We hang panes and finished windows inside half-built blocks that no crane can reach, and our fitters' backs pay for it.
We want a walk-behind glass handling manipulator for one fitter. We will run and repair the machines ourselves.

1. Volume: 100 machines a year.
2. Carry up to 250 kg upright, with the pane's centre at any height from 0.95 to 1.95 m.
3. For the last centimetres the pane must follow the fitter's hands up and down.
4. Turn the pane a quarter turn each way in its own plane, and face it a quarter turn to either side. Allow 140 mm of sideways adjustment, and 8° of lean each way at the press of a button.
5. A 60 kg window gripped 50 mm off its centre must not run away while it is turned.
6. The grip must hold twice the load, also after any single fault in it. A power failure must not drop the pane.
7. Unloaded, pass a doorway 700 mm wide and 2.0 m high. At work, stand within a width of 1.4 m.
8. At most 300 kg complete, for site hoists. For stairs it must come apart without tools into loads of at most 75 kg, carried by two people.
9. No cable or air line while working. 40 lifts on one charge, with 24 V electrics like the rest of our fleet.
10. Site dust and showers. Wear parts must be standard trade items that we can change with hand tools.
11. Works cost: aim for 9,000 euro.
12. The maker is a sheet-metal and welding shop with a small machine room. Its press brake bends plate up to 8 mm, and there is no money for moulds or casting patterns.

## Design

**What the brief really loads**

250 kg is 2.45 kN. The pane has to hang ahead of the machine, so the load cases are tipping forward, the moment of the overhanging pane in every joint of the head, and a twist when the head faces sideways. The doorway and the 300 kg limit pull the other way: a narrow, light machine is a poor counterweight.

**Boom or mast**

A mast that brings a pane's centre to 1.95 m stands almost as high as the door, and its long rails lie open to dust. I choose a 1,000 mm boom, pivoted 1,095 mm up, which swings from -30° to +55°. The pane's centre lies 265 mm above the boom's tip pin, so it travels from 860 to 2,179 mm. An 800 mm boom over the same angles would stop at 960 mm and miss the lower limit.

A rod 135 mm above the boom's pins forms a parallelogram and keeps the head upright without a sensor or drive. Pane and head put about 1.55 kN m on the tip. At +55° the rod's lever is 135 x cos 55° = 77 mm, so it pulls about 20 kN. Over an M20 thread's 272 mm² that is 74 MPa.

The boom is a welded box, 100 mm deep, with 4 mm sides and 3 mm strips. Behind the cylinder lugs it bends with about 1.9 kN m; over 30.3 cm³ that is 63 MPa, and the nearest lightening hole sees about as much. The bottom strip folds up at the front as a bulkhead, which keeps the box square under a swung load.

**A lift that gives way to the hand**

An electric spindle or a hydraulic ram holds a position, but does not yield to a hand. A spring balances only one weight. Air at a regulated pressure balances any load, so two single-acting cylinders of 125 mm bore push under the boom. At 7 bar they give 17.2 kN on a lever of 225 mm when level, which is 3.86 kN m. Pane, head and boom need about 3.2 kN m, or 14.2 kN. The yoke sits 225 mm below the boom pivot, and there the force needed changes by only about 7% over the whole swing. One pressure therefore nearly balances a pane at every height.

Blocking valves on the cylinders stop the boom from sinking if air is lost.

**Tipping against the 300 kg limit**

On the level boom the pane hangs 625 mm ahead of the front axle. I estimate that the machine tips at about 195 kg there, a moment of 122 kg m. Carrying 250 kg with a margin of 1.5 takes 234 kg m, so about 90 kg of ballast behind the column. That passes 300 kg even from my lowest mass estimate of 215 kg.

I keep the machine light, which leaves the model with a load chart: 125 kg level, 175 kg at ±30°, and 250 kg from +45°. A limiter reads lift pressure and boom angle and enforces it. The chart misses the brief, so the front axle must move, by the sum in point 2 below. The two batteries hang behind the column, where their 45 kg also counts as ballast. Two folding outriggers widen the stance for swung loads; a fixed wide chassis would not pass the door.

**Head: power only where the brief asks for it**

The order is swing, side shift, tilt, rotation. Motors on all four would cost gearboxes and weight, so only the tilt is powered. Two 80 mm cylinders, 160 mm behind the tilt pin, pull with 1.06 kN m at 7 bar; the leaning pane asks about 0.6.

Swing and rotation share one hub and one spindle design, which halves the set-ups. The worst moment, about 0.8 kN m, lies on the swing spindle. Its section of 35 mm with a 16 mm bore sees 199 MPa. The taper bearings are 74 mm apart and react with about 11 kN.

The side shift runs on two 30 mm shafts, 124 mm apart, in four ball bushings. Centred, a front bushing carries 3.6 kN. The stops stand at the 70 mm asked. In a 150 mm block the bushings' middles would lie 82 mm apart, and with 250 kg that far aside the same bushing would carry 7.2 x (0.5 + 70/82) = 9.7 kN, against a rating of 8. The block is therefore 190 mm wide and sets them 122 mm apart, which leaves 7.2 x (0.5 + 70/122) = 7.7 kN.

A friction pad set to 45 N m drags on the rotation's disc. The off-centre window of the brief asks 60 x 9.81 x 0.05 = 29 N m.

**Two suction circuits**

Four 250 mm cups sit on arms that swing 45° each way. At the alarm's -65 kPa one cup pulls 2.8 kN. With a friction of 0.5 on dry glass the four hold 5.6 kN against sliding. Diagonal cups share a circuit with its own check valve and reserve, so one failure leaves a balanced pair.

**Plate, bar and no patterns**

At 100 machines a year, with no money for patterns, the frames are laser-cut plate and stock tube, welded. Most loaded plates are S355; the trays, guards and beam strips are S235. Where 8 mm plate is folded, the inside radius is twice its thickness. Bearing seats are bored after welding, since welding pulls them. The column's bearing cups are bonded in afterwards for the same reason.

Pins and spindles are turned from 42CrMo4. The rod's root pin spans the wide cheeks and bends at about 480 MPa, so it alone among these pins has to be hardened and tempered. Wheels, bearings, slide shafts, cups, valves, pumps and tilt cylinders are bought.

**Coming apart on the stairs**

Six 20 mm pins with wing nuts join chassis, column, boom and head. The batteries lift out after two wing screws each, and their clamps pull off by hand. The lines part at five sockets of four kinds across the valve tray's rear end, and at a keyed six-hose coupling on the head. The head's hoses run inside the boom and leave it through a lined 32 mm hole; a loop beside the bracket pays out for swing and shift.

**Air and charge**

With 125 kg a full lift fills 7.3 litres at about 3.6 bar, some 34 litres of free air. The 13 litre tank gives 57 between 8 and 3.6 bar. Two 12 V, 70 Ah batteries in series hold 1.68 kWh. Forty lifts at an estimated two minutes of the 350 W compressor take 0.47 kWh. The vacuum pump and controls take at most about 0.6 over eight hours.

**Building and mending it**

Frames are welded, coated and bored first. The chassis gets its wheels, outriggers and power pack; the column gets its steering shaft and handle. The cylinders are screwed to their yoke and pinned with the boom into the cheeks. The head follows, piece by piece, and the batteries come last. The pivots of boom, yoke, head and tilt frame run in lined flange bushes. Plain lined bushes guide the piston rods and the cups' stems. Bushes, seals, wheel bearings and cups are catalogue sizes.

**Check against the brief**

1. Volume: laser-cut plate and bar work suit it; the shop's hours for 100 machines a year are to be worked out.
2. Height: met, 860 to 2,179 mm. 250 kg at any height: missed. It is allowed only from +45°, where the pane's centre already stands at 2,067 mm, above the range asked; level, the limit is 125 kg. The chart is still to be proved by a tipping test. The front axle must move (234 - 122) / (1.5 x 250 + 215) = 0.19 m forward; beam, legs and air tank need new sums.
3. Following the hand: to be tested; seal friction decides it.
4. Turning and facing: the joints give 90° each way. Missed for a large pane held low: facing aside it hangs 269 mm out, and the front wheels reach 305. Will the buyer accept lifting it clear first? Lean: met, 10°, except close to the tank, as named below. Side shift: the travel is met, 70 mm each way. The bushings are not shown to bear 250 kg there: 7.7 of 8 kN rests on an estimated head, and a 250 kg pane gripped 18 mm off centre adds 2.45 x 18/122 = 0.4, which makes 8.1 kN. They must stand farther apart, in a block whose width is to be worked out.
5. Off-centre window: 45 N m against 29, to be tested. With 250 kg the pad holds only 18 mm off centre, so a plate beside its knob tells the fitter to grip heavy panes at their centre.
6. Twice the load on four cups: upright on dry glass, 5.6 against 4.9 kN by calculation. With the top leaning 10° away it is (11.2 - 0.85) x 0.5 = 5.2 against 4.8 kN, too close for an assumed friction, so not shown; a friction test must settle the cups' size. Missed on wet glass as soon as its friction falls below 0.44, or 0.47 leaning. On one circuit: enough by the same sums up to 140 kg upright and 130 kg leaning, missed above. Six cups in three circuits must replace the four, so two circuits hold 5.6 kN dry; on wet glass, hooks must carry the pane. Where the cups sit, so that any two circuits stay balanced, and how the hooks follow a turned pane are to be worked out. The model that follows has none of the changes that I still call for; all of them hold up its release. Power failure: check valves, reserves and blocking valves hold the pane; holding time to be tested.
7. Doorway: met, 626 mm over the wheel screws, with outriggers folded and cup arms upright, and 860 + 356 + 125 = 1,341 mm high with the boom right down. Working width: met, 1,256 mm.
8. Mass: estimated at 215 to 250 kg, heaviest module about 65 kg, before the weight of the changes still to come; both to be weighed with them. No tools: met.
9. 40 lifts: about 1.1 of 1.68 kWh with 125 kg. 250 kg needs 7 x 14.2 / 17.2 = 5.8 bar, and so 0.47 x 6.8 / 4.6 + 0.6 = 1.3 kWh; to be tested. 24 V: met. No cable or air line: met, since batteries, compressor and tank ride along.
10. Dust and showers: coated frames, plated pins, sealed spindles and ball bushings, and bellows; to be tested. A V-ring seals the lower steering bearing. Its 42 mm collar brings the lip onto the cup's face; the 36 mm of the bearing's shoulder would leave it on the bearing's edge. Standard wear parts: met for bushes, bearings, seals, slide shafts and cups. Pressed-in ones need a puller. Bare bronze glands and stem guides would be made wear parts, so catalogue bushes line them. Missed for the rubber stop rings and the brake's rollers and leaf, which are made pieces. O-rings must replace the stop rings; their grooves, and what then keeps the rod seals in, are to be worked out.
11. Cost: not costed; parts and hours have to be priced against the 9,000 euro before release. Hand-moved axes, the shared hub and spindle, and welded plate serve it.
12. Maker's limits: met; no bend exceeds 8 mm plate, and no piece needs a mould or pattern of its own.

Three weak spots remain. The blocking valves do not stop the boom from rising, so a lost pane kicks it upward; flow fuses cushion this. An oil cylinder with a flow fuse must lock a racing boom; its size and place are to be worked out, and its drag is to be tested. The parking brake acts on the rear wheels only, so a loaded machine is parked on level floors. Bought brakes on the front wheels must replace it; how the stub axles take their torque is to be worked out. With the boom right down, the head fully aside and the pane's top leaning away from the machine, a lower cup can touch the tank. Stopping the boom at -25°, 937 mm, does not clear it, so the tank must move out of the cups' reach, to a place still to be found.

design.py (build123d, millimetres) builds the pieces and their assembly, and ends with product, the parts list, where each made piece names the folder of its shop programs. Its other words: bodies: what moves as one, the first standing still; joins: how the copies of a body hold; joints: a tree, each at 0 in the pose drawn; stops: copies that meet at the end of a range; loops: pins that close a linkage; rolls: how it runs on the floor; springs: their two ends; cables: drawn only; order: each copy with the way it comes from, and how far; show: about six seconds of the product at work; along: threaded on before the wire is fixed; bends: pressed aside as the other moves; carries: the load of its use; yearly: how many are made in a year; spec: the ratings, loads, sizes and flows of such a product; drives: what moves each axis; tools: tool points with their payload. Part 1 of 5:

FILE: design.py
"""Walk-behind, air-balanced glazing manipulator that comes apart by hand into six modules: chassis, column, boom, head and two batteries.

x is the machine's right, y is forward, z is up; the origin lies on the floor under the steering axis.
"""

from math import acos, asin, atan2, cos, degrees, hypot, pi, radians, sin, tan

from build123d import *


# ---- Fits and threads
PLAY = 0.05  # comes off every pin that runs or slides in
TIGHT = 0.04  # goes onto every bush that is turned and pressed in
SEAT = 0.02  # goes onto the seat that a taper bearing is pressed onto, m5
BALL_SEAT = 0.01  # goes onto the seat that a ball bearing is pressed onto, k5
HOUSED = 0.03  # comes off the bore that a taper bearing is pressed into, N7
BALL_HOUSED = 0.015  # comes off the bore that a ball bearing is pressed into, M7
SNUG = 0.97  # a rubber grip or cuff is so much smaller than what it holds on to
LIP = 1.2  # a lip seal stands so much over the diameter that it runs on
DRIVEN = 0.015  # goes onto a dowel, m6
FLOAT = 0.25  # is left at each side of a stack between welded plates
EDGE = 0.5  # lead-in chamfer
PITCH = {3: 0.5, 4: 0.7, 5: 0.8, 6: 1, 8: 1.25, 10: 1.5, 12: 1.75, 16: 2}
CLEAR = {3: 3.4, 4: 4.5, 5: 5.5, 6: 6.6, 8: 9, 10: 11, 12: 13}
CLINCH = {4: (5.4, 7.9, 2), 6: (8.7, 11, 4)}  # self-clinching nuts: hole, body and height
FINE = 1.5  # pitch of the fine threads from M16 to M35
G14, G14_PITCH = 13.157, 1.337  # ISO 228 G1/4
G12, G12_PITCH = 20.955, 1.814  # ISO 228 G1/2
BEND, PLATE_BEND = 1.25, 2  # inside radius of a bend, in thicknesses: in sheet, and in 8 mm plate

# ---- Pivots: a headed pin in lined flange bushes, closed by a washer and a screw
PIN_D, PIN_HEAD_D, PIN_HEAD_T, PIN_THREAD = 20, 30, 5, 18
BUSH_D, BUSH_COLLAR, BUSH_L = 23, 1.5, 11.5  # ISO 3547 flange bush
SPACER_D, SPACER_BORE = 28, 20.5
END_WASHER_T = 2.5
BALL_W, EYE_R = 25, 25  # ISO 12240-4 rod end, size 20
MODULE_PIN_D, MODULE_HOLE, MODULE_PIN_Y, MODULE_THREAD, LARGE_WASHER_T = 20, 20.5, 50, 20, 3

# ---- Wheels
WHEEL_R, WHEEL_W, RIM_R = 100, 50, 78
WHEEL_BEARING = (20, 47, 14)  # 6204
WHEELBASE, FRONT_WHEEL_X, REAR_WHEEL_X = 1120, 280, 65
AXLE_TUBE, AXLE_WALL, AXLE_HALF = 50, 3, 225
STUB_PLUG, STUB_COLLAR, STUB_SHOULDER_D = 20, 10, 27

# ---- Main beam
BEAM_T, BEAM_STRIP_T, BEAM_IN = 4, 3, 40.5
BEAM_OUT = BEAM_IN + BEAM_T
BEAM_BOTTOM, BEAM_TOP, BEAM_NOSE, BEAM_SLOPE = 100, 200, 1160, 34
KNEE_LOW, KNEE_HIGH, STRIP_END = 375, 495, 110
BEAM_REAR, BEAM_EAR = 22, 28
BEAM_PIN_Z = (335, 500)
BEAM_HOLE_D, BEAM_HOLE_Y, BEAM_HOLE_PITCH, BEAM_HOLES = 45, 640, 85, 6  # in the bottom strip
BULKHEAD_HOLES = 2

# ---- Outriggers
KNUCKLE, LEG_TUBE, LEG_WALL, LEG_Z, LEG_END = 40, 40, 3, 120, 488
BUFFER_D, BUFFER_H, BUFFER_AT = 25, 30, 395
HINGE_X, HINGE_Y, HINGE_Z, HINGE_PLATE_T, HINGE_SEAT = BEAM_OUT + BUFFER_H + LEG_TUBE / 2, 950, (96, 204), 5, (-45, 42)
HINGE_RAKE = 3  # the hinges lean forward, so that the rollers rise 27 off the floor as the legs fold back
HINGE_GAP = HINGE_Z[1] - HINGE_Z[0]
LEG_LOCK_R, LEG_FOLDED_R, LEG_LOCK_D, LEG_STOP_X, LEG_STOP_D = 90, 50, 12, 150, 16
LEG_LOCK_SIDE = (LEG_TUBE + LEG_LOCK_D) / 2 + FLOAT  # the lock pin stands beside the leg, which has no hole where it bends most
FOOT_T, FOOT_W, FOOT_TOP, FOOT_HOLE_Z = 8, 60, 155, (108, 128)
ROLLER_R, ROLLER_W, ROLLER_SLEEVE = 40, 25, 31

# ---- Power pack
TANK_R, TANK_L, TANK_Y, TANK_Z = 100, 500, 1065, 345
TANK_FOOT_X, TANK_FOOT_Y, TANK_PORT_X, TANK_PLATE = 65, 18, -130, (166, 76, 5)
TANK_SEAM_X, TANK_SEAM_ANGLE, TANK_BEAD = 170, 165, (6, 1.5)
SHELF_T, SHELF_Y, SHELF_Z, SHELF_L, SHELF_X, SHELF_LIP = 3, 680, 170, 320, 190, 20
PUMP_X, MOUNT_X, MOUNT_Y, MOUNT_H, MOUNT_STUD, PUMP_FOOT_T = 122, 42, 70, 15, 10, 4
SKIN = 2  # covers and the valve tray
COVER_X, COVER_Y, COVER_Z, COVER_SKIRT = 165, (610, 890), 325, 55
POST_D, POST_X, POST_Y = 16, 24, (625, 815)
BOX_W, BOX_L, BOX_H, BOX_WALL, BOX_Y, BOX_FIX = 80, 160, 52, 2.5, 720, 68
BOX_LID_T, BOX_CORNER, GLAND_Y = 4, (33, 73), 30
BOARD_W, BOARD_L, BOARD_T, BOARD_Z, BOARD_HOLE, BOARD_FIX = 66, 112, 1.6, 9, 3.2, (28, 51)
VALVES_Y, VALVES_LIFT, VALVES_X, VALVES_L, VALVES_H = 268, 30, 105, 350, 150
VALVES_FIX, LID_LIP, LID_FIX = (24, 160), 24, (150, 14)
MANIFOLD, MANIFOLD_L, MANIFOLD_BORE, MANIFOLD_FIX = 40, 100, 10, (14, 12)
MANIFOLD_PORT, MANIFOLD_X, MANIFOLD_Y, PORT_DEPTH = 25, (66, 14), 50, 11
# Units on the floor of the valve tray: x, y and half the pitch of their two screws
ISLAND_AT, REGULATORS_AT = (-60, 80, 55), ((-79, -28, 28), (-39, -28, 28))
CONTACTOR_AT, FUSE_AT, TERMINALS_AT = (-77, -115, 30), (-39, -112, 32), (38, -110, 57)
# Units on its walls stand upright: y, z and half the pitch of their two screws
AIR_FILTER_AT, STOP_VALVE_AT, AIR_SWITCH_AT = (265, 445, 14), (203, 468, 14), (445, 355, 14)
CHARGER_AT, ISOLATOR_AT, ALARM_AT, LIMITER_AT = (335, 415, 62), (225, 495, 24), (290, 490, 14), (445, 355, 14)
WALL_UNIT_T, AIR_UNIT_W, AIR_SWITCH_W, AIR_LINE_Z, AIR_SWITCH_PORT_Z = 40, 42, 56, 455, -20
# The lines to the column and the boom part at a plate across the tray's rear end
SOCKET_PLATE_T, SOCKET_PLATE_H, SOCKET_Y, SOCKET_Z, SOCKET_FIX = 8, 50, -172, 118, (-18, 4)
LIFT_SOCKET_X, LIFT_SOCKET_D, HANDLE_SOCKET, BOOM_SOCKET, SIGNAL_SOCKET = 76, 16, (-40, 25), (4, 32), (43, 16)  # x and thread
SOCKETS = ((-LIFT_SOCKET_X, LIFT_SOCKET_D), HANDLE_SOCKET, BOOM_SOCKET, SIGNAL_SOCKET, (LIFT_SOCKET_X, LIFT_SOCKET_D))
SOCKET_COLLAR, SOCKET_NOSE, SOCKET_TAIL, PLUG_L = 4, 12, 22, 38
EDGE_GROMMET_L, EDGE_GROMMET_GRIP = 190, 6
CLIP_H, CLIP_FOOT, CLIP_T, CLIP_X, CLIP_Y, CLIP_Z, FRONT_CLIP_X = 10, 14, 2, 82, -165, 62, 40

# ---- Column and steering
COLUMN_D, COLUMN_WALL, COLUMN_FOOT, COLUMN_TOP = 60, 4, 243, 1110
CUP_H, CUP_PLUG, CUP_SEAT, CUP_BORE, CUP_SCREW_R = 40, 30, 15, 41, 26.75
STEER_BEARING = (25, 47, 15)  # 32005
V_RING_D, V_RING_W = 42, 7  # V-40A: the diameter of its collar, and its width in place
SPINE_W, SPINE_D, SPINE_WALL, SPINE_FOOT = 80, 40, 4, 305
SPINE_WEB_T, SPINE_WEB_GAP, SPINE_DRAIN_D = 3, 0.2, 6
SPINE_WEB_Z = (SPINE_FOOT + SPINE_WEB_T, COLUMN_TOP - CUP_H - SPINE_WEB_T)  # at both ends of the seam to the column tube
FORK_T, FORK_IN, FORK_TOP, FORK_Y = 8, 100, 230, (-140, -45)
SHAFT_D, SHAFT_WALL, SHAFT_Z, SHAFT_PLUG, SHAFT_FOOT_D, SHAFT_FLOAT = 22, 3, (290, 1065), 20, 30, 2
PEDAL_T, PEDAL_OUT, PEDAL_PIVOT, PEDAL_TREAD, PEDAL_TOP = 4, 96, (-92, 195), 45, 226
BRAKE_BAR_D, BRAKE_ARM, PEDAL_SWING, PEDAL_NOSE = 16, 25, 49, (22, -4.6, 8)  # on, the bar stands 5 degrees past centre
BRAKE_JOURNAL_D, BRAKE_ROLLER_D, BRAKE_ROLLER_X = 12, 18, 44
LEAF_T, LEAF_BEND, LEAF_RAKE, LEAF_AIR, LEAF_L, LEAF_X, LEAF_SCREW = 0.8, 4, 44, 2, 95, (42, 82), (28, -10)
STEER_DISC_T, STEER_STOP_R, STEER_LOCK_R, STEER_RANGE, LOCK_PLATE_T = 5, 40, 115, 90, 15
STEER_DOWEL = (10, 45)
HUB_W, HUB_Y, HUB_Z, HUB_BOLT_Y, HUB_BOLT_Z = 40, (-50, 20), (1136, 1228), (0, -34), (1164, 1214)
HANDLE_T, HANDLE_D, HANDLE_WALL, HANDLE_BEND = 6, 25, 2, 50
HANDLE_X, HANDLE_Y, HANDLE_Z, HANDLE_FOOT = 115, -150, 1150, 880
LONG_GRIP, SHORT_GRIP, CONTROL_Z, TRIGGER_Z = 215, 120, 1035, 1083
INDEX_PIN_D, INDEX_HOLE, SLOT_PLAY, INDEX_LIFT, PLUNGER_THREAD = 8, 8.2, 1, 8, 20

# ---- Batteries
BATTERY = (350, 166, 175)
TRAY_Z, TRAY_T, TRAY_X, TRAY_LIP, TRAY_WALL_X = (330, 605), 3, 178, 30, 75
BEARER_T, BEARER_LEG, BEARER_Z, RIB_T, RIB_X = 3, 60, (-58, 22), 5, 150
TRAY_FRONT = -COLUMN_D / 2 - BEARER_T
BATTERY_Y = TRAY_FRONT - 7 - BATTERY[1] / 2
TRAY_SCREW_Y, TRAY_SCREW_Z = (-60, -78), -20
GUARD_X, GUARD_W, GUARD_LIP, GUARD_SCREW, PAD_X, TERMINAL_X, TERMINAL_Y = 200, 60, 46, (55, -58), 95, 140, -178
PLUS_D, MINUS_D, TERMINAL_H, TERMINAL_STUD = 19.5, 17.9, 18, 10  # EN 50342-2 posts
BOOT_D, BOOT_H, BOOT_REACH = 34, 26, 40
GUARD_Z = BATTERY[2] + BUFFER_H - 0.5  # the pads are squeezed by 0.5

# ---- Cheeks, boom and levelling rod
PIVOT_Y, PIVOT_Z, YOKE_DROP, ROD_RISE = 180, 1095, 225, 135
BOOM_L, BOOM_ANGLE, BOOM_RANGE = 1000, 40, (-30, 55)
CHEEK_T, CHEEK_IN, CHEEK_REAR, CHEEK_FOOT, CHEEK_SHOULDER, CHEEK_R = 6, 40.5, 20, 820, 1132, 48
CHEEK_OUT = CHEEK_IN + CHEEK_T
CHEEK_PIN_Z = (860, 1085)
WEB_T, WEB_Y, WEB_Z = 5, 72, (835, 1120)
PANEL_AT, PANEL_SLOPE, PANEL_W, PANEL_L, PANEL_T = (146, 976), 45, 64, 184, 3
RELEASE_Y, LAMP_Y, GAUGE_Y, PANEL_THREAD, GAUGE_STEM = -70, -32, (14, 64), 22, 12  # along the panel
SENSOR_AT = (10, 90, 22)  # under the boom: x, y and half the pitch of its two screws
MAIN_PIN_D, MAIN_BUSH_D, MAIN_COLLAR, MAIN_BUSH_L, MAIN_BOSS_D = 30, 34, 2, 16, 50
MAIN_BOSS_L = 2 * (CHEEK_IN - MAIN_COLLAR - 2 * FLOAT)
FLANGE_D, FLANGE_T, FLANGE_PCD, FLANGE_SEAT, FLANGE_NOSE, FLANGE_EYE = 80, 8, 64, 45, 4, 22
BOOM_H, BOOM_IN, BOOM_T, BOOM_STRIP_T, BOOM_STRIP_Y, TIP_R = 100, 30, 4, 3, (30, 870), 33
BOOM_OUT = BOOM_IN + BOOM_T
HOSE_HOLE_Y, HOSE_HOLE_D, GROMMET_LIP, BOOM_DRAIN_D, BOOM_DRAIN_Z = 810, 32, 1.5, 10, 30
BOOM_HOLE_D, BOOM_HOLE_Y, BOOM_HOLE_PITCH, BOOM_HOLES = 32, 380, 70, 7  # in the bottom strip
TIP_HOLES = (895, 25), (920, -5)
LUG_T, EYE, LUG_R, EYE_BOSS_D = 8, (920, -170), 30, 40
GRIP_AT, GRIP_X, GRIP_DROP, GRIP_D, GRIP_BEND = (805, -5), 125, 210, 18, 36
GRIP_SPLAY = 12  # the grips lean outward, which leaves a gloved hand 44 beside the bellows
GRIP_PLATE_T, GRIP_SCREW, GRIP_OUT = 5, 22, GRIP_X - BOOM_OUT - LUG_T
CARRY_T, CARRY_Y, CARRY_W, CARRY_Z, CARRY_SLOT_Z, CARRY_SCREW = 5, 685, 100, (5, 158), 128, (33, 22)
ROD_D, ROD_INSET, ROD_THREAD, ROD_END_L = 20, 49, 55, 77

# ---- Lift cylinders
LIFT_X, LIFT_START, LIFT_L = 73, 220, 390
YOKE_TUBE, YOKE_WALL, YOKE_X, YOKE_T, YOKE_IN, YOKE_CAP_T, YOKE_SCREW, YOKE_ACCESS = 60, 4, 105, 8, 22, 6, 20, 18
BORE, BARREL_WALL, CAP, CAP_T, CAP_SPIGOT, TIE_AT, TIE_D, PORT_R = 125, 2.5, 145, 17, 8, 55, 10, 46  # ISO 15552 bore and tie rod pitch
CAP_R, CAP_SPIGOT_D, CAP_THREAD, TIE_HOLE, TIE_L, TIE_THREAD = 8, BORE - 0.1, 15, TIE_D + 0.5, LIFT_L + 24, 22
BARREL_L = LIFT_L - 2 * CAP_T
CAP_RING, CAP_GROOVE = (121, 2.5), (121.1, 20, 23.3)  # O-ring, and its groove's diameter, start and end
LEAD_IN, LEAD_IN_ANGLE = 1, 30  # each mouth of the barrel opens wider than the seals stand
PISTON_T, PISTON_SEAL_T, SEAL_GROOVE, BAND_GROOVE = 32, 5, (110, 6, 11.3), (122, 17, 27)
PISTON_HEAD_ROOM, PISTON_SEAT, BONDED_SEAL = 14, 5, (12.7, 19, 1.5)
PISTON_ROD_D, PISTON_ROD_L, ROD_FACE = 32, 482, 48
GLAND_D, GLAND_NOSE_D, GLAND_NOSE, ROD_SEAL = 42, 46, 18, (38, 5)
ROD_BUSH, ROD_BUSH_END = (36, 30), CAP_T + CAP_SPIGOT - ROD_SEAL[1] - EDGE - 2  # ISO 3547 bush: its outside and length, and where it ends
STOP_RING = (33, 50, 4)
BELLOWS_D, BELLOWS_FOLDS, CUFF = (46, 60), 30, 15

# ---- Head bracket, spindles and slide; the head's sizes count from the top of the swing hub
BRACKET_T, BRACKET_IN, BRACKET_H, BRACKET_WEB_T, BRACKET_WEB_Y, TIP_BOSS_D = 8, 20, 85, 6, 60, 40
BRACKET_OUT = BRACKET_IN + BRACKET_T
SWING_AT = (292, 100)
HOUSING_D, HOUSING_L, HOUSING_BORE = 80, 135, 54
HEAD_BEARING, BEARING_Z, SEAL_D, SEAL_T = (35, 62, 18), (-26, -100), 42, 7  # 32007
SPINDLE_END, SPINDLE_BORE, SPINDLE_THREAD, LOCKNUT_T = -112, 16, 15, 9
LOCKNUT_R, ACCESS_D, ACCESS_Z = 26, 8, BEARING_Z[1] - LOCKNUT_T / 2  # a key reaches the locknut's screw through the hub
SPINDLE_FLANGE_D, SPINDLE_FLANGE_Z, PILOT_D, PILOT_L, SPINDLE_SCREW = 90, (2, 14), 30, 10, 25
DISC_R, DISC_T, DISC_STOP_R, DISC_LOCK_R, INDEX_LUG_T, INDEX_LUG_W, HEAD_RANGE = 82, 5, 55, 72, 8, 40, 90
INDEX_BLOCK_T, INDEX_BLOCK_W = PLUNGER_THREAD - INDEX_LUG_T, 26
DRAG_ANGLE, DRAG_PAD_D, DRAG_PAD_T, DRAG_SQUEEZE = 220, 18, 10, 0.3  # the friction brake of the pane's rotation
DRAG_LINING_T, DRAG_FLOOR, DRAG_STUD_D, DRAG_POINT = 4, 6, 10, (7, 5)  # ISO 4753 dog point
DISC_TOP = SPINDLE_FLANGE_Z[1] + DISC_T
BLOCK, BLOCK_FLOOR, BLOCK_CHANNEL, SLIDE_Y, SHIFT = (190, 190, 56), 20, 68, 62, 70
BALL_BUSH = (30, 47, 68)  # ISO 10285 series 3, in an H7 bore
SLIDE_Z = DISC_TOP + BLOCK[2] / 2
TABLE_T, TABLE_Z, TABLE_REAR, TABLE_END_R = 8, 78, -130, 24
TABLE_FRONT, TABLE_LIP = 113, 50
COUPLING_Y, COUPLING_FIX, COUPLING_H = -77, 24, 22
TABLE_IN = BLOCK[0] / 2 + SHIFT + STOP_RING[2]
TABLE_X, TABLE_TOP = TABLE_IN + TABLE_T, TABLE_Z + TABLE_T

# ---- Tilt
TILT_AT, TILT_T, TILT_RANGE = (55, 110), 8, 10
TILT_OUT = HOUSING_D / 2 + TILT_T
TILT_LUG_IN = TILT_OUT + BUSH_COLLAR + 0.5
RAM_X, RAM_Y, RAM_FOOT, RAM_TOP, RAM_LUG_T, CLEVIS_PIN_D = 105, -105, 113, 345, 15, 16
RAM_SQUARE, RAM_BODY, RAM_EYE, RAM_EYE_W, RAM_STROKE = 96, 110, 27, BALL_W - 0.4, 56
ROTATE_AT = (123, 165)

# ---- Cup carrier, counted from the face of the rotation hub
CARRIER_T, CARRIER_GAP, LOBE_AT, LOBE_R, WAIST, WAIST_R = 5, 41, 220, 52, 120, 110
CARRIER_WINDOW, CARRIER_POST_D, CARRIER_STOP_AT, TEE_AT, CARRIER_WASHER_T = (125, 44), 16, 26, 85, 2
CARRIER_FRONT = DISC_TOP + CARRIER_T + CARRIER_GAP
ARM_TUBE, ARM_WALL, ARM_L, ARM_END, ARM_RANGE, ARM_LOCK_R = 40, 2.5, 200, 225, 45, 36
PIVOT_HOLE, ARM_LOCK_HOLE = 8.2, 8.6  # in the carrier's plates; the lock holes take up what the pivot's screws can shift
BOW_PLATE_T, BOW_PLATE_L, BOW_PITCH, BOW_H = 5, 104, 84, 40
STEM_D, STEM_GUIDE_D, STEM_COLLAR_D, STEM_TRAVEL, STEM_THREAD = 16, 22, 30, 10, 16
SPRING_SEAT, SPRING_L, SPRING_FREE, SPRING_D, SPRING_WIRE = 23, 27, 36, 27, 2.5
STEM_BUSH, STEM_NOSE = (18, 20), SPRING_SEAT + SPRING_L - STEM_TRAVEL  # ISO 3547 bush: its outside and length
STEM_BUSH_Z = (EDGE - ARM_TUBE / 2, STEM_NOSE - 2 - STEM_BUSH[1])
CUP_Z, CUP_R, CUP_DEPTH, CUP_SQUEEZE, CUP_PLATE_Z, CUP_PORT = 54, 125, 49, 1.5, (20, 28), (-30, 55)
CUP_RING_R, CUP_RIVET_R = 45, 84

# ---- The window that it carries
WINDOW, WINDOW_OFFSET, STILE, MULLION, SILL, PANE_T, GASKET = (1350, 56, 2030), (-55, 40), 85, 115, 160, 8, 2


# ---------------------------------------------------------------- Drawing aids

def outline(*corners):
    """A closed sketch through corners (x, y); a third number rounds the corner, or chamfers it if negative."""
    spans = []
    for before, corner, after in zip(corners[-1:] + corners[:-1], corners, corners[1:] + corners[:1]):
        at, size = Vector(corner[:2]), corner[2] if len(corner) > 2 else 0
        back, on = (Vector(before[:2]) - at).normalized(), (Vector(after[:2]) - at).normalized()
        half = acos(max(-1, min(1, back.dot(on)))) / 2
        reach = size / tan(half) if size > 0 else -size
        crown = at + (back + on).normalized() * (size / sin(half) - size) if size > 0 else None
        spans.append((at + back * reach, crown, at + on * reach))
    return closed(spans)


def belt(*circles):
    """A closed sketch drawn taut, anticlockwise, round circles (x, y, radius); a negative radius makes a hollow."""
    ways = [atan2(b[1] - a[1], b[0] - a[0]) + asin((a[2] - b[2]) / hypot(b[0] - a[0], b[1] - a[1]))
            for a, b in zip(circles, circles[1:] + circles[:1])]
    spans = []
    for (x, y, r), come, go in zip(circles, ways[-1:] + ways[:-1], ways):
        turn = (go - come) % (2 * pi) if r > 0 else -((come - go) % (2 * pi))
        start, crown, end = (Vector(x + r * sin(a), y - r * cos(a)) for a in (come, come + turn / 2, go))
        spans.append((start, crown if r else None, end))
    return closed(spans)


def closed(spans):
    """A sketch from corners given as (start, crown of the arc or None, end), joined by straight lines."""
    with BuildSketch() as sketch:
        with BuildLine():
            for (start, crown, end), following in zip(spans, spans[1:] + spans[:1]):
                if crown is not None:
                    ThreePointArc(start, crown, end)
                elif (end - start).length > 1e-6:
                    Line(start, end)
                if (following[0] - end).length > 1e-6:
                    Line(end, following[0])
        make_face()
    return sketch.sketch


def folded(t, *path, bend=BEND):
    """The section of a bent sheet: one face follows the path, and the metal lies to the left of it."""
    points = [Vector(p) for p in path]
    lefts = [Vector(a.Y - b.Y, b.X - a.X).normalized() for a, b in zip(points, points[1:])]
    near, far = [], []
    for at, come, go in zip(points, lefts[:1] + lefts, lefts + lefts[-1:]):
        other, turn = at + (come + go) * (t / (1 + come.dot(go))), come.cross(go).Z
        radii = (0, 0) if abs(turn) < 1e-9 else (bend * t + t, bend * t) if turn > 0 else (bend * t, bend * t + t)
        near.append((at.X, at.Y, radii[0]))
        far.append((other.X, other.Y, radii[1]))
    return outline(*near, *far[::-1])


def section(*corners):
    """The half section (r, z) of a round piece, ready to revolve about z."""
    return Plane.XZ * outline(*corners)


def blind_sizes(d, depth, pitch):
    """The tap drill of a thread, and how deep it runs at its full diameter."""
    return round(d - pitch, 1) if d < 15 else round(2 * (d - pitch)) / 2, depth + 3 * pitch


def blind_thread(d, depth, pitch=None):
    """The room of a countersunk, blind tapped hole that runs down from z = 0, with the drill's run-on and point."""
    (core, drilled), mouth = blind_sizes(d, depth, pitch or PITCH[d]), min(EDGE, round(d / 20, 1))
    with BuildPart() as room:
        revolve(section((0, 0), (d / 2 + mouth, 0), (d / 2, -mouth), (d / 2, -depth), (core / 2, -depth), (core / 2, -drilled), (0, -drilled - 0.3 * core)), Axis.Z)
    return room.part


def polar(r, angle):
    return r * cos(radians(angle)), r * sin(radians(angle))


def corners(x, y):
    return [(i * x, j * y) for j in (-1, 1) for i in (-1, 1)]


def slope(y, knee=KNEE_HIGH, level=BEAM_TOP):
    """Height of the beam's rising edge at y."""
    return level + (knee - y) * tan(radians(BEAM_SLOPE))


# ---------------------------------------------------------------- Places

LEFT, RIGHT, BACK, FORTH, DOWN, UP = (-1, 0, 0), (1, 0, 0), (0, -1, 0), (0, 1, 0), (0, 0, -1), (0, 0, 1)
SIDES = (-1, 1)
FROM_FOOT = (Align.CENTER, Align.CENTER, Align.MIN)


def facing(at, way, x_way=None):
    """A place at a point, with the piece's z along a way."""
    return Location(Plane(at, x_dir=x_way or (FORTH if way[0] else RIGHT), z_dir=way))


def outward(x, y, z):
    """The left and the right place, each with z away from the centre plane."""
    return [facing((s * x, y, z), (s, 0, 0)) for s in SIDES]


def inward(x, y, z):
    return [facing((s * x, y, z), (-s, 0, 0)) for s in SIDES]


def flanking(inside, t):
    """The places of two like plates, drawn in (y, z), whose inner faces stand so far from the centre plane."""
    return [facing((x, 0, 0), RIGHT) for x in (-inside - t, inside)]


FLIP = Rot(180, 0, 0)
HINGE = Location((0, HINGE_Y, ROLLER_R), (-HINGE_RAKE, 0, 0)) * Pos(0, 0, -ROLLER_R)  # raked about the rollers' axis
OUTRIGGERS = [HINGE * Location((s * HINGE_X, 0, 0), (0, 0, 90 - 90 * s)) for s in SIDES]
LEG_LOCKS = [HINGE * Pos(s * (HINGE_X + LEG_LOCK_R), -LEG_LOCK_SIDE, HINGE_Z[1] + HINGE_PLATE_T) for s in SIDES]
WHEELS = [*outward(FRONT_WHEEL_X, WHEELBASE, WHEEL_R), *outward(REAR_WHEEL_X, 0, WHEEL_R)]
SHELVES = [Location((0, SHELF_Y, SHELF_Z), (0, 0, 90 - 90 * s)) for s in SIDES]
TANK = Pos(0, TANK_Y, TANK_Z)
INLET, OUTLET = (TANK * port * Rot(0, 0, turn) for port, turn in zip(outward(TANK_L / 2, 0, 0), (150, 190)))
BOX = Pos(0, BOX_Y, BEAM_TOP)
VALVES = Location((0, VALVES_Y, slope(VALVES_Y)), (-BEAM_SLOPE, 0, 0)) * Pos(0, 0, VALVES_LIFT)
MANIFOLDS = [VALVES * Location((x, MANIFOLD_Y, SKIN), (0, 0, turn)) for x, turn in zip(MANIFOLD_X, (0, 180))]
FLOOR_UNITS = (ISLAND_AT, *REGULATORS_AT, CONTACTOR_AT, FUSE_AT)
WALL_UNITS = [(-1, AIR_FILTER_AT), (-1, STOP_VALVE_AT), (-1, AIR_SWITCH_AT), (1, CHARGER_AT), (1, ISOLATOR_AT), (1, ALARM_AT), (1, LIMITER_AT)]
ON_WALL = [Location((s * VALVES_X, y, z), (0, 0, 90 - 90 * s)) for s, (y, z, _) in WALL_UNITS]
UNIT_AXIS = WALL_UNIT_T / 2 + 2
# G1/4 ports in the units on the left wall, each in its unit: the filter regulator's inlet, the stop valve's outlet, and the pressure switch's two
FILTER_PORT = facing((UNIT_AXIS, -AIR_UNIT_W / 2, AIR_LINE_Z - AIR_FILTER_AT[1]), BACK, DOWN)
STOP_PORT = facing((UNIT_AXIS, AIR_UNIT_W / 2, AIR_LINE_Z - STOP_VALVE_AT[1]), FORTH)
SWITCH_PORTS = [facing((UNIT_AXIS, s * AIR_SWITCH_W / 2, AIR_SWITCH_PORT_Z), (0, s, 0)) for s in SIDES]
SOCKET_PLATE = VALVES * facing((0, SOCKET_Y, SOCKET_Z), BACK)
LIFT_SOCKETS = [SOCKET_PLATE * Pos(s * LIFT_SOCKET_X, 0) for s in SIDES]
TO_HANDLE, TO_BOOM, TO_SENSORS = (SOCKET_PLATE * Pos(x, 0) for x, _ in (HANDLE_SOCKET, BOOM_SOCKET, SIGNAL_SOCKET))
CLIPS = [Location((CLIP_X, CLIP_Y, SKIN), (0, 0, 180)), facing((VALVES_X - SKIN, CLIP_Y, CLIP_Z), LEFT, DOWN), Pos(FRONT_CLIP_X, -CLIP_Y, SKIN)]  # in the valve tray
TRAYS = [Pos(0, 0, z) for z in TRAY_Z]
# The lower battery has its plus on the left and the upper one on the right; both hands are sold.
PLUS, MINUS = ([tray * Pos(k * s * TERMINAL_X, TERMINAL_Y, BATTERY[2]) for s, tray in zip(SIDES, TRAYS)] for k in (1, -1))
PEDAL = Pos(0, *PEDAL_PIVOT)
BRAKE_ROLLERS = [PEDAL * place for place in outward(BRAKE_ROLLER_X + FLOAT, 0, -BRAKE_ARM)]
PANEL = Location((CHEEK_OUT + PANEL_W / 2, *PANEL_AT), (PANEL_SLOPE, 0, 0))
BOOM = Location((0, PIVOT_Y, PIVOT_Z), (BOOM_ANGLE, 0, 0))
SENSOR = BOOM * facing((*SENSOR_AT[:2], -BOOM_H / 2), DOWN)
ROD = Pos(0, 0, ROD_RISE) * BOOM
TIP = Pos((BOOM * Pos(0, BOOM_L, 0)).position)
EYE_PIN = (BOOM * Pos(0, *EYE)).position
YOKE_PIN = Vector(0, PIVOT_Y, PIVOT_Z - YOKE_DROP)
LIFT_REACH = (EYE_PIN - YOKE_PIN).length
YOKE = Location(YOKE_PIN, (degrees(asin((EYE_PIN.Z - YOKE_PIN.Z) / LIFT_REACH)), 0, 0))
REAR_CAPS = [YOKE * facing((s * LIFT_X, LIFT_START, 0), FORTH) for s in SIDES]
FRONT_CAPS = [YOKE * facing((s * LIFT_X, LIFT_START + LIFT_L, 0), BACK) for s in SIDES]
PISTONS = [YOKE * facing((s * LIFT_X, LIFT_REACH - ROD_FACE - PISTON_ROD_L + PISTON_SEAT - PISTON_T, 0), FORTH) for s in SIDES]
BELLOWS_L = round(LIFT_REACH - ROD_FACE - LIFT_START - LIFT_L - 4)
GRIPS = [BOOM * facing((s * (BOOM_OUT + LUG_T), *GRIP_AT), (s, 0, 0), DOWN) for s in SIDES]
GRIP_HANG = Pos(0, 0, GRIP_OUT) * Rot(0, -GRIP_SPLAY, 0)  # on a grip's plate; x runs down the grip
SWING = TIP * Pos(0, *SWING_AT)
ROTATE = SWING * facing((0, *ROTATE_AT), FORTH, DOWN)
COUPLING = SWING * Pos(0, COUPLING_Y, TABLE_TOP)
HUBS = (SWING, ROTATE)
PLUNGERS = [Pos(0, -STEER_LOCK_R, HUB_Z[0]), *(hub * Pos(-DISC_LOCK_R, 0, -INDEX_LUG_T) * FLIP for hub in HUBS)]
DRAG = ROTATE * Pos(*polar(DISC_LOCK_R, DRAG_ANGLE), SPINDLE_FLANGE_Z[1] + DRAG_SQUEEZE) * FLIP
ARM_ANGLES = (45, 135, 225, 315)
ARMS = [ROTATE * Rot(0, 0, a) * Pos(LOBE_AT, 0, CARRIER_FRONT - CARRIER_GAP / 2) for a in ARM_ANGLES]
CUPS = [arm * Pos(ARM_L, 0, CUP_Z) for arm in ARMS]
GLASS = Pos(WINDOW_OFFSET[0], CUPS[0].position.Y + CUP_DEPTH - CUP_SQUEEZE, ROTATE.position.Z + WINDOW_OFFSET[1])

# A stop post on each side of an arm meets it at the end of its range.
STOP_SIDE = (ARM_TUBE + CARRIER_POST_D) / 2
CARRIER_POSTS = [tuple((Rot(0, 0, a) * Pos(LOBE_AT, 0) * Rot(0, 0, s * ARM_RANGE) * Pos(abs(s) * CARRIER_STOP_AT, s * STOP_SIDE)).position)[:2]
                 for ways in ((0,), SIDES) for a in ARM_ANGLES for s in ways]

# Headed pins: the middle of each, with z toward its head, and the length that it grips.
PINS = {
    "Outrigger pin": ([leg * Pos(0, 0, sum(HINGE_Z) / 2) for leg in OUTRIGGERS], HINGE_GAP + 2 * HINGE_PLATE_T),
    "Rear axle": ([facing((0, 0, WHEEL_R), LEFT)], 2 * (FORK_IN + FORK_T)),
    "Rod root pin": ([ROD * facing((0, 0, 0), LEFT)], 2 * CHEEK_OUT),
    "Eye pin": ([facing(EYE_PIN, LEFT)], 2 * LIFT_X + BALL_W),
    "Tilt pin": ([SWING * facing((0, *TILT_AT), LEFT)], 2 * (TILT_LUG_IN + TABLE_T)),
    "Cross pin": ([SWING * facing((0, RAM_Y, RAM_TOP), LEFT)], 2 * RAM_X + BALL_W),
}
# Pins that come out by hand: the middle of each, and half the width that it grips.
MODULE_PINS = {
    "Beam pin": ([Pos(0, MODULE_PIN_Y, z) for z in BEAM_PIN_Z], BEAM_OUT),
    "Cheek pin": ([Pos(0, MODULE_PIN_Y, z) for z in CHEEK_PIN_Z], CHEEK_OUT),
    "Tip pin": ([TIP], BOOM_OUT),
    "Rod head pin": ([TIP * Pos(0, 0, ROD_RISE)], BRACKET_OUT),
}


# ---------------------------------------------------------------- Pins and spacers

def make_pin(grip):
    """A headed pivot pin, tapped for its end screw."""
    r = (PIN_D - PLAY) / 2
    with BuildPart() as pin:
        revolve(section((0, -grip / 2), (r, -grip / 2, -1), (r, grip / 2), (PIN_HEAD_D / 2, grip / 2),
                        (PIN_HEAD_D / 2, grip / 2 + PIN_HEAD_T, -1), (0, grip / 2 + PIN_HEAD_T)), Axis.Z)
        with Locations(facing((0, 0, -grip / 2), DOWN)):
            add(blind_thread(10, PIN_THREAD), mode=Mode.SUBTRACT)
    return pin.part


def make_outrigger_pin():
    return make_pin(PINS["Outrigger pin"][1])


def make_rear_axle():
    return make_pin(PINS["Rear axle"][1])


def make_rod_root_pin():
    return make_pin(PINS["Rod root pin"][1])


def make_eye_pin():
    return make_pin(PINS["Eye pin"][1])


def make_tilt_pin():
    return make_pin(PINS["Tilt pin"][1])


def make_cross_pin():
    return make_pin(PINS["Cross pin"][1])


def make_module_pin(grip):
    """Locks two modules together; a wing nut draws a washer tight against its shoulder without a tool."""
    r, shank = (MODULE_PIN_D - PLAY) / 2, -grip - 2 * FLOAT
    with BuildPart() as pin:
        revolve(section((0, shank - MODULE_THREAD), (6, shank - MODULE_THREAD, -1.2), (6, shank), (r, shank, -EDGE), (r, 0),
                        (PIN_HEAD_D / 2 - 1, 0), (PIN_HEAD_D / 2 - 1, PIN_HEAD_T + 1, -1), (0, PIN_HEAD_T + 1)), Axis.Z)
    return pin.part


def make_beam_pin():
    return make_module_pin(2 * BEAM_OUT)


def make_cheek_pin():
    return make_module_pin(2 * CHEEK_OUT)


def make_tip_pin():
    return make_module_pin(2 * BOOM_OUT)


def make_rod_head_pin():
    return make_module_pin(2 * BRACKET_OUT)


def make_sleeve(d, bore, length):
    """A plain turned sleeve, chamfered all round."""
    with BuildPart() as sleeve:
        revolve(section((bore / 2, 0, -EDGE), (d / 2, 0, -EDGE), (d / 2, length, -EDGE), (bore / 2, length, -EDGE)), Axis.Z)
    return sleeve.part


def make_wheel_spacer():
    return make_sleeve(SPACER_D, SPACER_BORE, WHEEL_W - 2 * WHEEL_BEARING[2])


def make_axle_spacer():
    return make_sleeve(SPACER_D, SPACER_BORE, 2 * REAR_WHEEL_X - WHEEL_W)


def make_fork_spacer():
    return make_sleeve(SPACER_D, SPACER_BORE, FORK_IN - REAR_WHEEL_X - WHEEL_W / 2)


def make_steering_spacer():
    """Faced to suit the welded column, so that the shaft can't lift in its lower bearing."""
    return make_sleeve(SPACER_D, SPACER_BORE, HUB_Z[0] - COLUMN_TOP + CUP_SEAT - WHEEL_BEARING[2])


def make_root_spacer():
    return make_sleeve(SPACER_D, SPACER_BORE, CHEEK_IN - BALL_W / 2 - FLOAT)


def make_head_spacer():
    return make_sleeve(SPACER_D, SPACER_BORE, BRACKET_IN - BALL_W / 2 - FLOAT)


def make_ram_spacer():
    return make_sleeve(SPACER_D, SPACER_BORE, RAM_X - BALL_W / 2 - TILT_OUT)


def make_tilt_spacer():
    return make_sleeve(SPACER_D, SPACER_BORE, HOUSING_D - 2 * FLOAT)


def box_section(w, h, wall):
    """The section of a cold-formed steel hollow section, EN 10219."""
    with BuildSketch() as sketch:
        RectangleRounded(w, h, 1.5 * wall)
        RectangleRounded(w - 2 * wall, h - 2 * wall, 0.5 * wall, mode=Mode.SUBTRACT)
    return sketch.sketch


def make_tube(d, wall, length):
    with BuildPart() as tube:
        with BuildSketch():
            Circle(d / 2)
            Circle(d / 2 - wall, mode=Mode.SUBTRACT)
        extrude(amount=length)
    return tube.part


# ---------------------------------------------------------------- Chassis

def make_beam_side():
    """Drawn in (y, z). The notch sits on the axle, two wedges seat the raked hinge plates, and the ears take the column's pins."""
    low, high = BEAM_PIN_Z[0] - BEAM_EAR, BEAM_PIN_Z[1] + BEAM_EAR
    inner, outer = BEND * BEAM_STRIP_T, BEND * BEAM_STRIP_T + BEAM_STRIP_T
    heel = KNEE_LOW - (low - BEAM_BOTTOM) / tan(radians(BEAM_SLOPE))
    with BuildPart() as side:
        with BuildSketch():
            add(outline((KNEE_LOW, BEAM_BOTTOM, outer), (BEAM_NOSE, BEAM_BOTTOM), (BEAM_NOSE, BEAM_TOP, outer), (KNEE_HIGH, BEAM_TOP, inner),
                        (STRIP_END - 10, slope(STRIP_END - 10), 10), (MODULE_PIN_Y + BEAM_EAR, high, 20), (BEAM_REAR, high, 20),
                        (BEAM_REAR, low, 20), (heel, low, 20)))
            for level, z in zip((BEAM_BOTTOM, BEAM_TOP), HINGE_Z):
                rear, front = (tuple((HINGE * Pos(0, y, z)).position)[1:] for y in HINGE_SEAT)
                wedge = [(rear[0] - 10, level), rear, front, (front[0] + 10, level)]
                add(outline(*(wedge if z < level else wedge[::-1])))
            with Locations((WHEELBASE, WHEEL_R)):
                Rectangle(AXLE_TUBE + 0.4, AXLE_TUBE, mode=Mode.SUBTRACT)
            with Locations(*[(MODULE_PIN_Y, z) for z in BEAM_PIN_Z]):
                Circle(MODULE_HOLE / 2, mode=Mode.SUBTRACT)
        extrude(amount=BEAM_T)
    return side.part


def make_beam_top():
    with BuildPart() as strip:
        extrude(Plane.YZ * folded(BEAM_STRIP_T, (BEAM_NOSE, BEAM_BOTTOM), (BEAM_NOSE, BEAM_TOP), (KNEE_HIGH, BEAM_TOP), (STRIP_END, slope(STRIP_END))),
                BEAM_IN, both=True)
        with Locations(*[(0, BOX_Y + s * BOX_FIX, BEAM_TOP) for s in SIDES]):
            Hole(CLINCH[4][0] / 2, BEAM_STRIP_T)
    return strip.part


def make_beam_bottom():
    """Its rear end folds up to the top strip as a bulkhead, which keeps the box square when a swung load twists it"""
    low, high = slope(STRIP_END, KNEE_LOW, BEAM_BOTTOM), slope(STRIP_END + BEAM_STRIP_T) - BEAM_STRIP_T / cos(radians(BEAM_SLOPE))
    with BuildPart() as strip:
        extrude(Plane.YZ * folded(BEAM_STRIP_T, (STRIP_END, high), (STRIP_END, low), (KNEE_LOW, BEAM_BOTTOM),
                                  (WHEELBASE - AXLE_TUBE / 2, BEAM_BOTTOM)), BEAM_IN, both=True)
        with Locations((0, BEAM_HOLE_Y, BEAM_BOTTOM)):
            with GridLocations(0, BEAM_HOLE_PITCH, 1, BEAM_HOLES):
                Hole(BEAM_HOLE_D / 2)
        with Locations(facing((0, STRIP_END, (low + high) / 2), BACK)):
            with GridLocations(0, BEAM_HOLE_PITCH, 1, BULKHEAD_HOLES):
                Hole(BEAM_HOLE_D / 2, BEAM_STRIP_T)
    return strip.part


def make_axle_tube():
    with BuildPart() as tube:
        extrude(box_section(AXLE_TUBE, AXLE_TUBE, AXLE_WALL), AXLE_HALF, both=True)
        with Locations(facing((0, -AXLE_TUBE / 2, 0), (0, -1, 0))):
            Hole(6 / 2, 2 * AXLE_WALL)  # vent
    return tube.part


def make_stub_axle():
    """Welded into the end of the axle tube; z = 0 is that end."""
    plug, r = (AXLE_TUBE - 2 * AXLE_WALL - 0.4) / 2, WHEEL_BEARING[0] / 2
    shoulder = FRONT_WHEEL_X - WHEEL_W / 2 - AXLE_HALF
    with BuildPart() as stub:
        revolve(section((0, -STUB_PLUG), (plug, -STUB_PLUG, -1), (plug, 0), (AXLE_TUBE / 2 - 1, 0), (AXLE_TUBE / 2 - 1, STUB_COLLAR, -1),
                        (STUB_SHOULDER_D / 2, STUB_COLLAR, 2), (STUB_SHOULDER_D / 2, shoulder), (r, shoulder), (r, shoulder + WHEEL_W, -1),
                        (0, shoulder + WHEEL_W)), Axis.Z)
        with Locations((0, 0, shoulder + WHEEL_W)):
            add(blind_thread(10, PIN_THREAD), mode=Mode.SUBTRACT)
    return stub.part


def make_hinge_plate():
    """Spans the beam and carries both outriggers, with a lock hole for each of their two positions; y = 0 is the hinge line."""
    (rear, front), rim = HINGE_SEAT, 16
    locks = (spread_x, spread_y), (folded_x, folded_y) = (HINGE_X + LEG_LOCK_R, -LEG_LOCK_SIDE), (HINGE_X + LEG_LOCK_SIDE, -LEG_FOLDED_R)
    half = [(HINGE_X - rim, rear, 15), (folded_x - 8, folded_y - rim, 12), (folded_x + 8, folded_y - rim, 12), (spread_x + rim, spread_y - rim + 2, 12),
            (spread_x + rim, spread_y + rim, 12), (LEG_STOP_X + rim, front, 12)]
    with BuildPart() as plate:
        with BuildSketch():
            add(outline(*half, *[(-x, y, r) for x, y, r in half[::-1]]))
            with Locations(*[(s * HINGE_X, 0) for s in SIDES]):
                Circle(PIN_D / 2, mode=Mode.SUBTRACT)
            with Locations(*[(s * x, y) for s in SIDES for x, y in locks]):
                Circle((LEG_LOCK_D + 0.5) / 2, mode=Mode.SUBTRACT)
        extrude(amount=HINGE_PLATE_T)
    return plate.part


def make_tank_plate():
    w, length, t = TANK_PLATE
    with BuildPart() as plate:
        with BuildSketch():
            RectangleRounded(w, length, 12)
            with Locations(*corners(TANK_FOOT_X, TANK_FOOT_Y)):
                Circle(CLEAR[8] / 2, mode=Mode.SUBTRACT)
        extrude(amount=t)
    return plate.part


def make_leg_stop():
    with BuildPart() as stop:
        Cylinder(LEG_STOP_D / 2, HINGE_GAP, align=FROM_FOOT)
    return stop.part


def make_pump_shelf():
    """z = 0 is its top face; its lip stands up, clear of the leg that folds in under it."""
    with BuildPart() as shelf:
        extrude(Plane.XZ * folded(SHELF_T, (BEAM_OUT, -SHELF_T), (SHELF_X, -SHELF_T), (SHELF_X, SHELF_LIP - SHELF_T)), SHELF_L / 2, both=True)
        with Locations(*[(PUMP_X + x, y) for x, y in corners(MOUNT_X, MOUNT_Y)]):
            Hole(CLINCH[6][0] / 2, SHELF_T)
        with BuildSketch():
            with Locations((PUMP_X, 0)):
                RectangleRounded(MOUNT_X + 10, 2 * MOUNT_Y + 80, 20)  # cooling air
        extrude(amount=-SHELF_T, mode=Mode.SUBTRACT)
    return shelf.part


def make_post(length):
    with BuildPart() as post:
        Cylinder(POST_D / 2, length, align=FROM_FOOT)
        with Locations((0, 0, length)):
            add(blind_thread(6, 12), mode=Mode.SUBTRACT)
    return post.part


def make_cover_post():
    return make_post(COVER_Z - SKIN - BEAM_TOP)


def make_tray_post():
    return make_post(VALVES_LIFT)


def make_knuckle():
    """The outrigger's hinge block; z = 0 is its underside."""
    with BuildPart() as knuckle:
        Box(KNUCKLE, KNUCKLE, HINGE_GAP - 2 * (BUSH_COLLAR + 0.5), align=FROM_FOOT)
        Hole(BUSH_D / 2)
    return knuckle.part


def make_leg():
    """Along x from the hinge."""
    with BuildPart() as leg:
        extrude(Plane.YZ.offset(KNUCKLE / 2) * box_section(LEG_TUBE, LEG_TUBE, LEG_WALL), LEG_END - KNUCKLE / 2, RIGHT)
        with Locations(facing((BUFFER_AT, 0, 0), FORTH)):
            Hole(6 / 2)
    return leg.part


def make_leg_foot():
    """Closes the leg and reaches down to its roller; drawn across the leg, with the floor at y = 0."""
    with BuildPart() as foot:
        with BuildSketch():
            add(belt((0, ROLLER_R, 18), (FOOT_W / 2 - 20, LEG_Z - 20, 20), (0, FOOT_TOP - FOOT_W / 2, FOOT_W / 2), (20 - FOOT_W / 2, LEG_Z - 20, 20)))
            with Locations((0, ROLLER_R)):
                Circle(CLEAR[10] / 2, mode=Mode.SUBTRACT)
            with Locations(*[(0, z) for z in FOOT_HOLE_Z]):
                Circle(CLEAR[8] / 2, mode=Mode.SUBTRACT)
        extrude(amount=FOOT_T)
    return foot.part


def make_pump_cover():
    """z = 0 is its top face; the front edge is scooped out toward the tank."""
    rear, front = COVER_Y
    with BuildPart() as cover:
        extrude(Plane.XZ.offset(-rear) * folded(SKIN, (COVER_X, -COVER_SKIRT), (COVER_X, 0), (-COVER_X, 0), (-COVER_X, -COVER_SKIRT)), front - rear, FORTH)
        extrude(outline((-120, front + 10), (-75, front - 55, 40), (75, front - 55, 40), (120, front + 10)), SKIN, both=True, mode=Mode.SUBTRACT)
        with Locations(*[(s * POST_X, y) for y in POST_Y for s in SIDES]):
            Hole(CLEAR[6] / 2, SKIN)
    return cover.part


def wall_screws():
    """The screws of the units on the valve tray's walls, as (side, y, z) in the tray."""
    spots = [(s, (VALVES.inverse() * Pos(0, y + k * half, z)).position) for s, (y, z, half) in WALL_UNITS for k in SIDES]
    return [(s, p.Y, p.Z) for s, p in spots]


def floor_screws():
    """The terminal block lies across the tray, and the other units along it."""
    return [(x, y + k * half) for x, y, half in FLOOR_UNITS for k in SIDES] + [(TERMINALS_AT[0] + k * TERMINALS_AT[2], TERMINALS_AT[1]) for k in SIDES]


def manifold_screws():
    return [(x + k * MANIFOLD_FIX[0], MANIFOLD_Y + k * MANIFOLD_FIX[1]) for x in MANIFOLD_X for k in SIDES]


def lid_screws():
    return [(s, k * LID_FIX[0], VALVES_H + SKIN + BEND * SKIN - LID_FIX[1]) for s in SIDES for k in SIDES]


def socket_plate_screws(x):
    """Their places in the tray, so far from its centre plane."""
    return [place for z in SOCKET_FIX for place in outward(x, SOCKET_Y + SOCKET_PLATE_T / 2, SOCKET_Z + z)]


def tray_nuts():
    """The places of the valve tray's clinch nuts, each on the far side from its screw's head."""
    return [*(facing((x, y, 0), DOWN) for x, y in floor_screws() + manifold_screws()),
            *(facing((s * (VALVES_X - SKIN), y, z), (-s, 0, 0)) for s, y, z in wall_screws() + lid_screws()),
            *(clip * Pos(CLIP_FOOT, 0, -SKIN) * FLIP for clip in CLIPS)]


def make_valve_tray():
    with BuildPart() as tray:
        extrude(Plane.XZ * folded(SKIN, (-VALVES_X, VALVES_H), (-VALVES_X, 0), (VALVES_X, 0), (VALVES_X, VALVES_H)), VALVES_L / 2, both=True)
        with Locations(*corners(*VALVES_FIX)):
            Hole(CLEAR[6] / 2, SKIN)
        with Locations(*tray_nuts()):
            Hole(CLINCH[4][0] / 2, SKIN)
        with Locations(*socket_plate_screws(VALVES_X)):
            Hole(CLEAR[4] / 2, SKIN)
    return tray.part


def make_socket_plate():
    """Tapped for the five sockets at which the lines part; z = 0 is its outer face."""
    half = VALVES_X - SKIN
    with BuildPart() as plate:
        with BuildSketch():
            Rectangle(2 * half, SOCKET_PLATE_H)
            for x, d in SOCKETS:
                with Locations((x, 0)):
                    Circle(d / 2, mode=Mode.SUBTRACT)
        extrude(amount=-SOCKET_PLATE_T)
        with Locations(*[place for y in SOCKET_FIX for place in outward(half, y, -SOCKET_PLATE_T / 2)]):
            add(blind_thread(4, 12), mode=Mode.SUBTRACT)
    return plate.part


def make_valve_lid():
    """Drawn in the tray's place."""
    x, top = VALVES_X + SKIN, VALVES_H + SKIN + BEND * SKIN
    with BuildPart() as lid:
        extrude(Plane.XZ * folded(SKIN, (x, top - LID_LIP), (x, top), (-x, top), (-x, top - LID_LIP)), VALVES_L / 2, both=True)
        with Locations(*[facing((s * x, y, z), (s, 0, 0)) for s, y, z in lid_screws()]):
            Hole(CLEAR[4] / 2, SKIN)
    return lid.part

def manifold_ports():
    """G1/4 ports: two on top, then one in each end."""
    return [*(Pos(0, s * MANIFOLD_PORT, MANIFOLD) for s in SIDES), *(facing((0, s * MANIFOLD_L / 2, MANIFOLD / 2), (0, s, 0)) for s in SIDES)]


def make_manifold():
    """One for each vacuum circuit; it joins check valve, reserve, switch and filter"""
    with BuildPart() as manifold:
        Box(MANIFOLD, MANIFOLD_L, MANIFOLD, align=FROM_FOOT)
        with Locations(facing((0, 0, MANIFOLD / 2), FORTH)):
            Hole(MANIFOLD_BORE / 2)
        with Locations(*manifold_ports()):
            add(blind_thread(G14, PORT_DEPTH, G14_PITCH), mode=Mode.SUBTRACT)
        with Locations(*[(k * MANIFOLD_FIX[0], k * MANIFOLD_FIX[1]) for k in SIDES]):
            Hole(CLEAR[4] / 2)
    return manifold.part


def make_relay_board():
    """One relay runs the vacuum pump; another proves the grip to the alarm, the lamp and the raise valve"""
    with BuildPart() as board:
        with BuildSketch():
            Rectangle(BOARD_W, BOARD_L)
            with Locations(*corners(*BOARD_FIX)):
                Circle(BOARD_HOLE / 2, mode=Mode.SUBTRACT)
        extrude(amount=BOARD_T)
    return board.part


# ---------------------------------------------------------------- Column and steering

def make_column_tube():
    return make_tube(COLUMN_D, COLUMN_WALL, COLUMN_TOP - COLUMN_FOOT - 2 * CUP_H)


def cup_screws():
    return [polar(CUP_SCREW_R, a) for a in (30, 150, 270)]


def make_lower_cup(fit=HOUSED, tapped=False):
    """A bearing seat that is bonded into an end of the finished column, where no weld can pull it; z = 0 is its mouth."""
    r, plug, seat = COLUMN_D / 2, COLUMN_D / 2 - COLUMN_WALL - 0.15, (STEER_BEARING[1] - fit) / 2
    with BuildPart() as cup:
        revolve(section((seat, 0, -EDGE), (r, 0, -EDGE), (r, -CUP_H, -EDGE), (plug, -CUP_H), (plug, -CUP_H - CUP_PLUG, -1),
                        (CUP_BORE / 2, -CUP_H - CUP_PLUG), (CUP_BORE / 2, -CUP_SEAT), (seat, -CUP_SEAT)), Axis.Z)
        if tapped:
            with Locations(*cup_screws()):
                add(blind_thread(4, 9), mode=Mode.SUBTRACT)
    return cup.part


def make_upper_cup():
    return make_lower_cup(BALL_HOUSED, tapped=True)


def make_spine():
    """The square front of the column, which the beam and the cheeks are pinned to; drawn at its height."""
    with BuildPart() as spine:
        extrude(Plane.XY.offset(SPINE_FOOT) * box_section(SPINE_W, SPINE_D, SPINE_WALL), COLUMN_TOP - SPINE_FOOT, UP)
        with Locations(*[facing((0, 0, z), RIGHT) for z in BEAM_PIN_Z + CHEEK_PIN_Z]):
            Hole(MODULE_HOLE / 2)
    return spine.part


def make_spine_web():
    """Welded all round inside the spine. It takes the pins' pull from the side walls to the column's seam, and its hole drains the spine"""
    inset = 2 * (SPINE_WALL + SPINE_WEB_GAP)
    with BuildPart() as web:
        with BuildSketch():
            RectangleRounded(SPINE_W - inset, SPINE_D - inset, SPINE_WALL)
            Circle(SPINE_DRAIN_D / 2, mode=Mode.SUBTRACT)
        extrude(amount=SPINE_WEB_T)
    return web.part


def make_tray_bearer():
    """z = 0 is the floor of its tray."""
    x, web = TRAY_X + BEARER_T, -COLUMN_D / 2
    with BuildPart() as bearer:
        extrude(Plane.XY.offset(BEARER_Z[0]) * folded(BEARER_T, (x, web - BEARER_LEG), (x, web), (-x, web), (-x, web - BEARER_LEG)),
                BEARER_Z[1] - BEARER_Z[0], UP)
        with Locations(*[facing((0, y, TRAY_SCREW_Z), RIGHT) for y in TRAY_SCREW_Y]):
            Hole(CLEAR[6] / 2)
    return bearer.part


def make_bearer_rib():
    """Ties one wing of a bearer to the column"""
    r = COLUMN_D / 2
    with BuildPart() as rib:
        with BuildSketch():
            add(outline((r / 2, -r), (RIB_X, -r), (RIB_X, 6 - r, 3), (r + 8, 8, 5), (r / 2, 8)))
            Circle(r, mode=Mode.SUBTRACT)
        extrude(amount=RIB_T / 2, both=True)
    return rib.part


def make_battery_tray():
    """z = 0 is its floor. The ends fold down inside the bearer; the front rises and folds back under the guard."""
    rear, bend = BATTERY_Y - BATTERY[1] / 2, BEND * TRAY_T + TRAY_T
    front = TRAY_FRONT - bend
    with BuildPart() as tray:
        extrude(Plane.XZ.offset(-rear) * folded(TRAY_T, (TRAY_X, -TRAY_LIP), (TRAY_X, 0), (-TRAY_X, 0), (-TRAY_X, -TRAY_LIP)), front - rear, FORTH)
        extrude(Plane.YZ * folded(TRAY_T, (front - 10, -TRAY_T), (TRAY_FRONT, -TRAY_T), (TRAY_FRONT, GUARD_Z), (GUARD_SCREW[1] - 14, GUARD_Z)),
                TRAY_WALL_X, both=True)
        with BuildSketch():
            with Locations(*[(s * (TRAY_WALL_X + TRAY_T), front) for s in SIDES]):
                SlotOverall(6 * TRAY_T, 2 * TRAY_T, 90)  # bend reliefs
            with Locations(*[(s * 85, BATTERY_Y) for s in SIDES]):
                RectangleRounded(120, 110, 20)
        extrude(amount=-TRAY_T, mode=Mode.SUBTRACT)
        with BuildSketch(Plane.XZ.offset(-TRAY_FRONT)):
            with Locations((0, GUARD_Z / 2)):
                RectangleRounded(100, 140, 20)
        extrude(amount=TRAY_T, mode=Mode.SUBTRACT)
        with Locations(*[facing((0, y, TRAY_SCREW_Z), RIGHT) for y in TRAY_SCREW_Y]):
            Hole(CLINCH[6][0] / 2)
        with Locations(*[(s * GUARD_SCREW[0], GUARD_SCREW[1], GUARD_Z) for s in SIDES]):
            Hole(CLINCH[6][0] / 2, TRAY_T)
    return tray.part
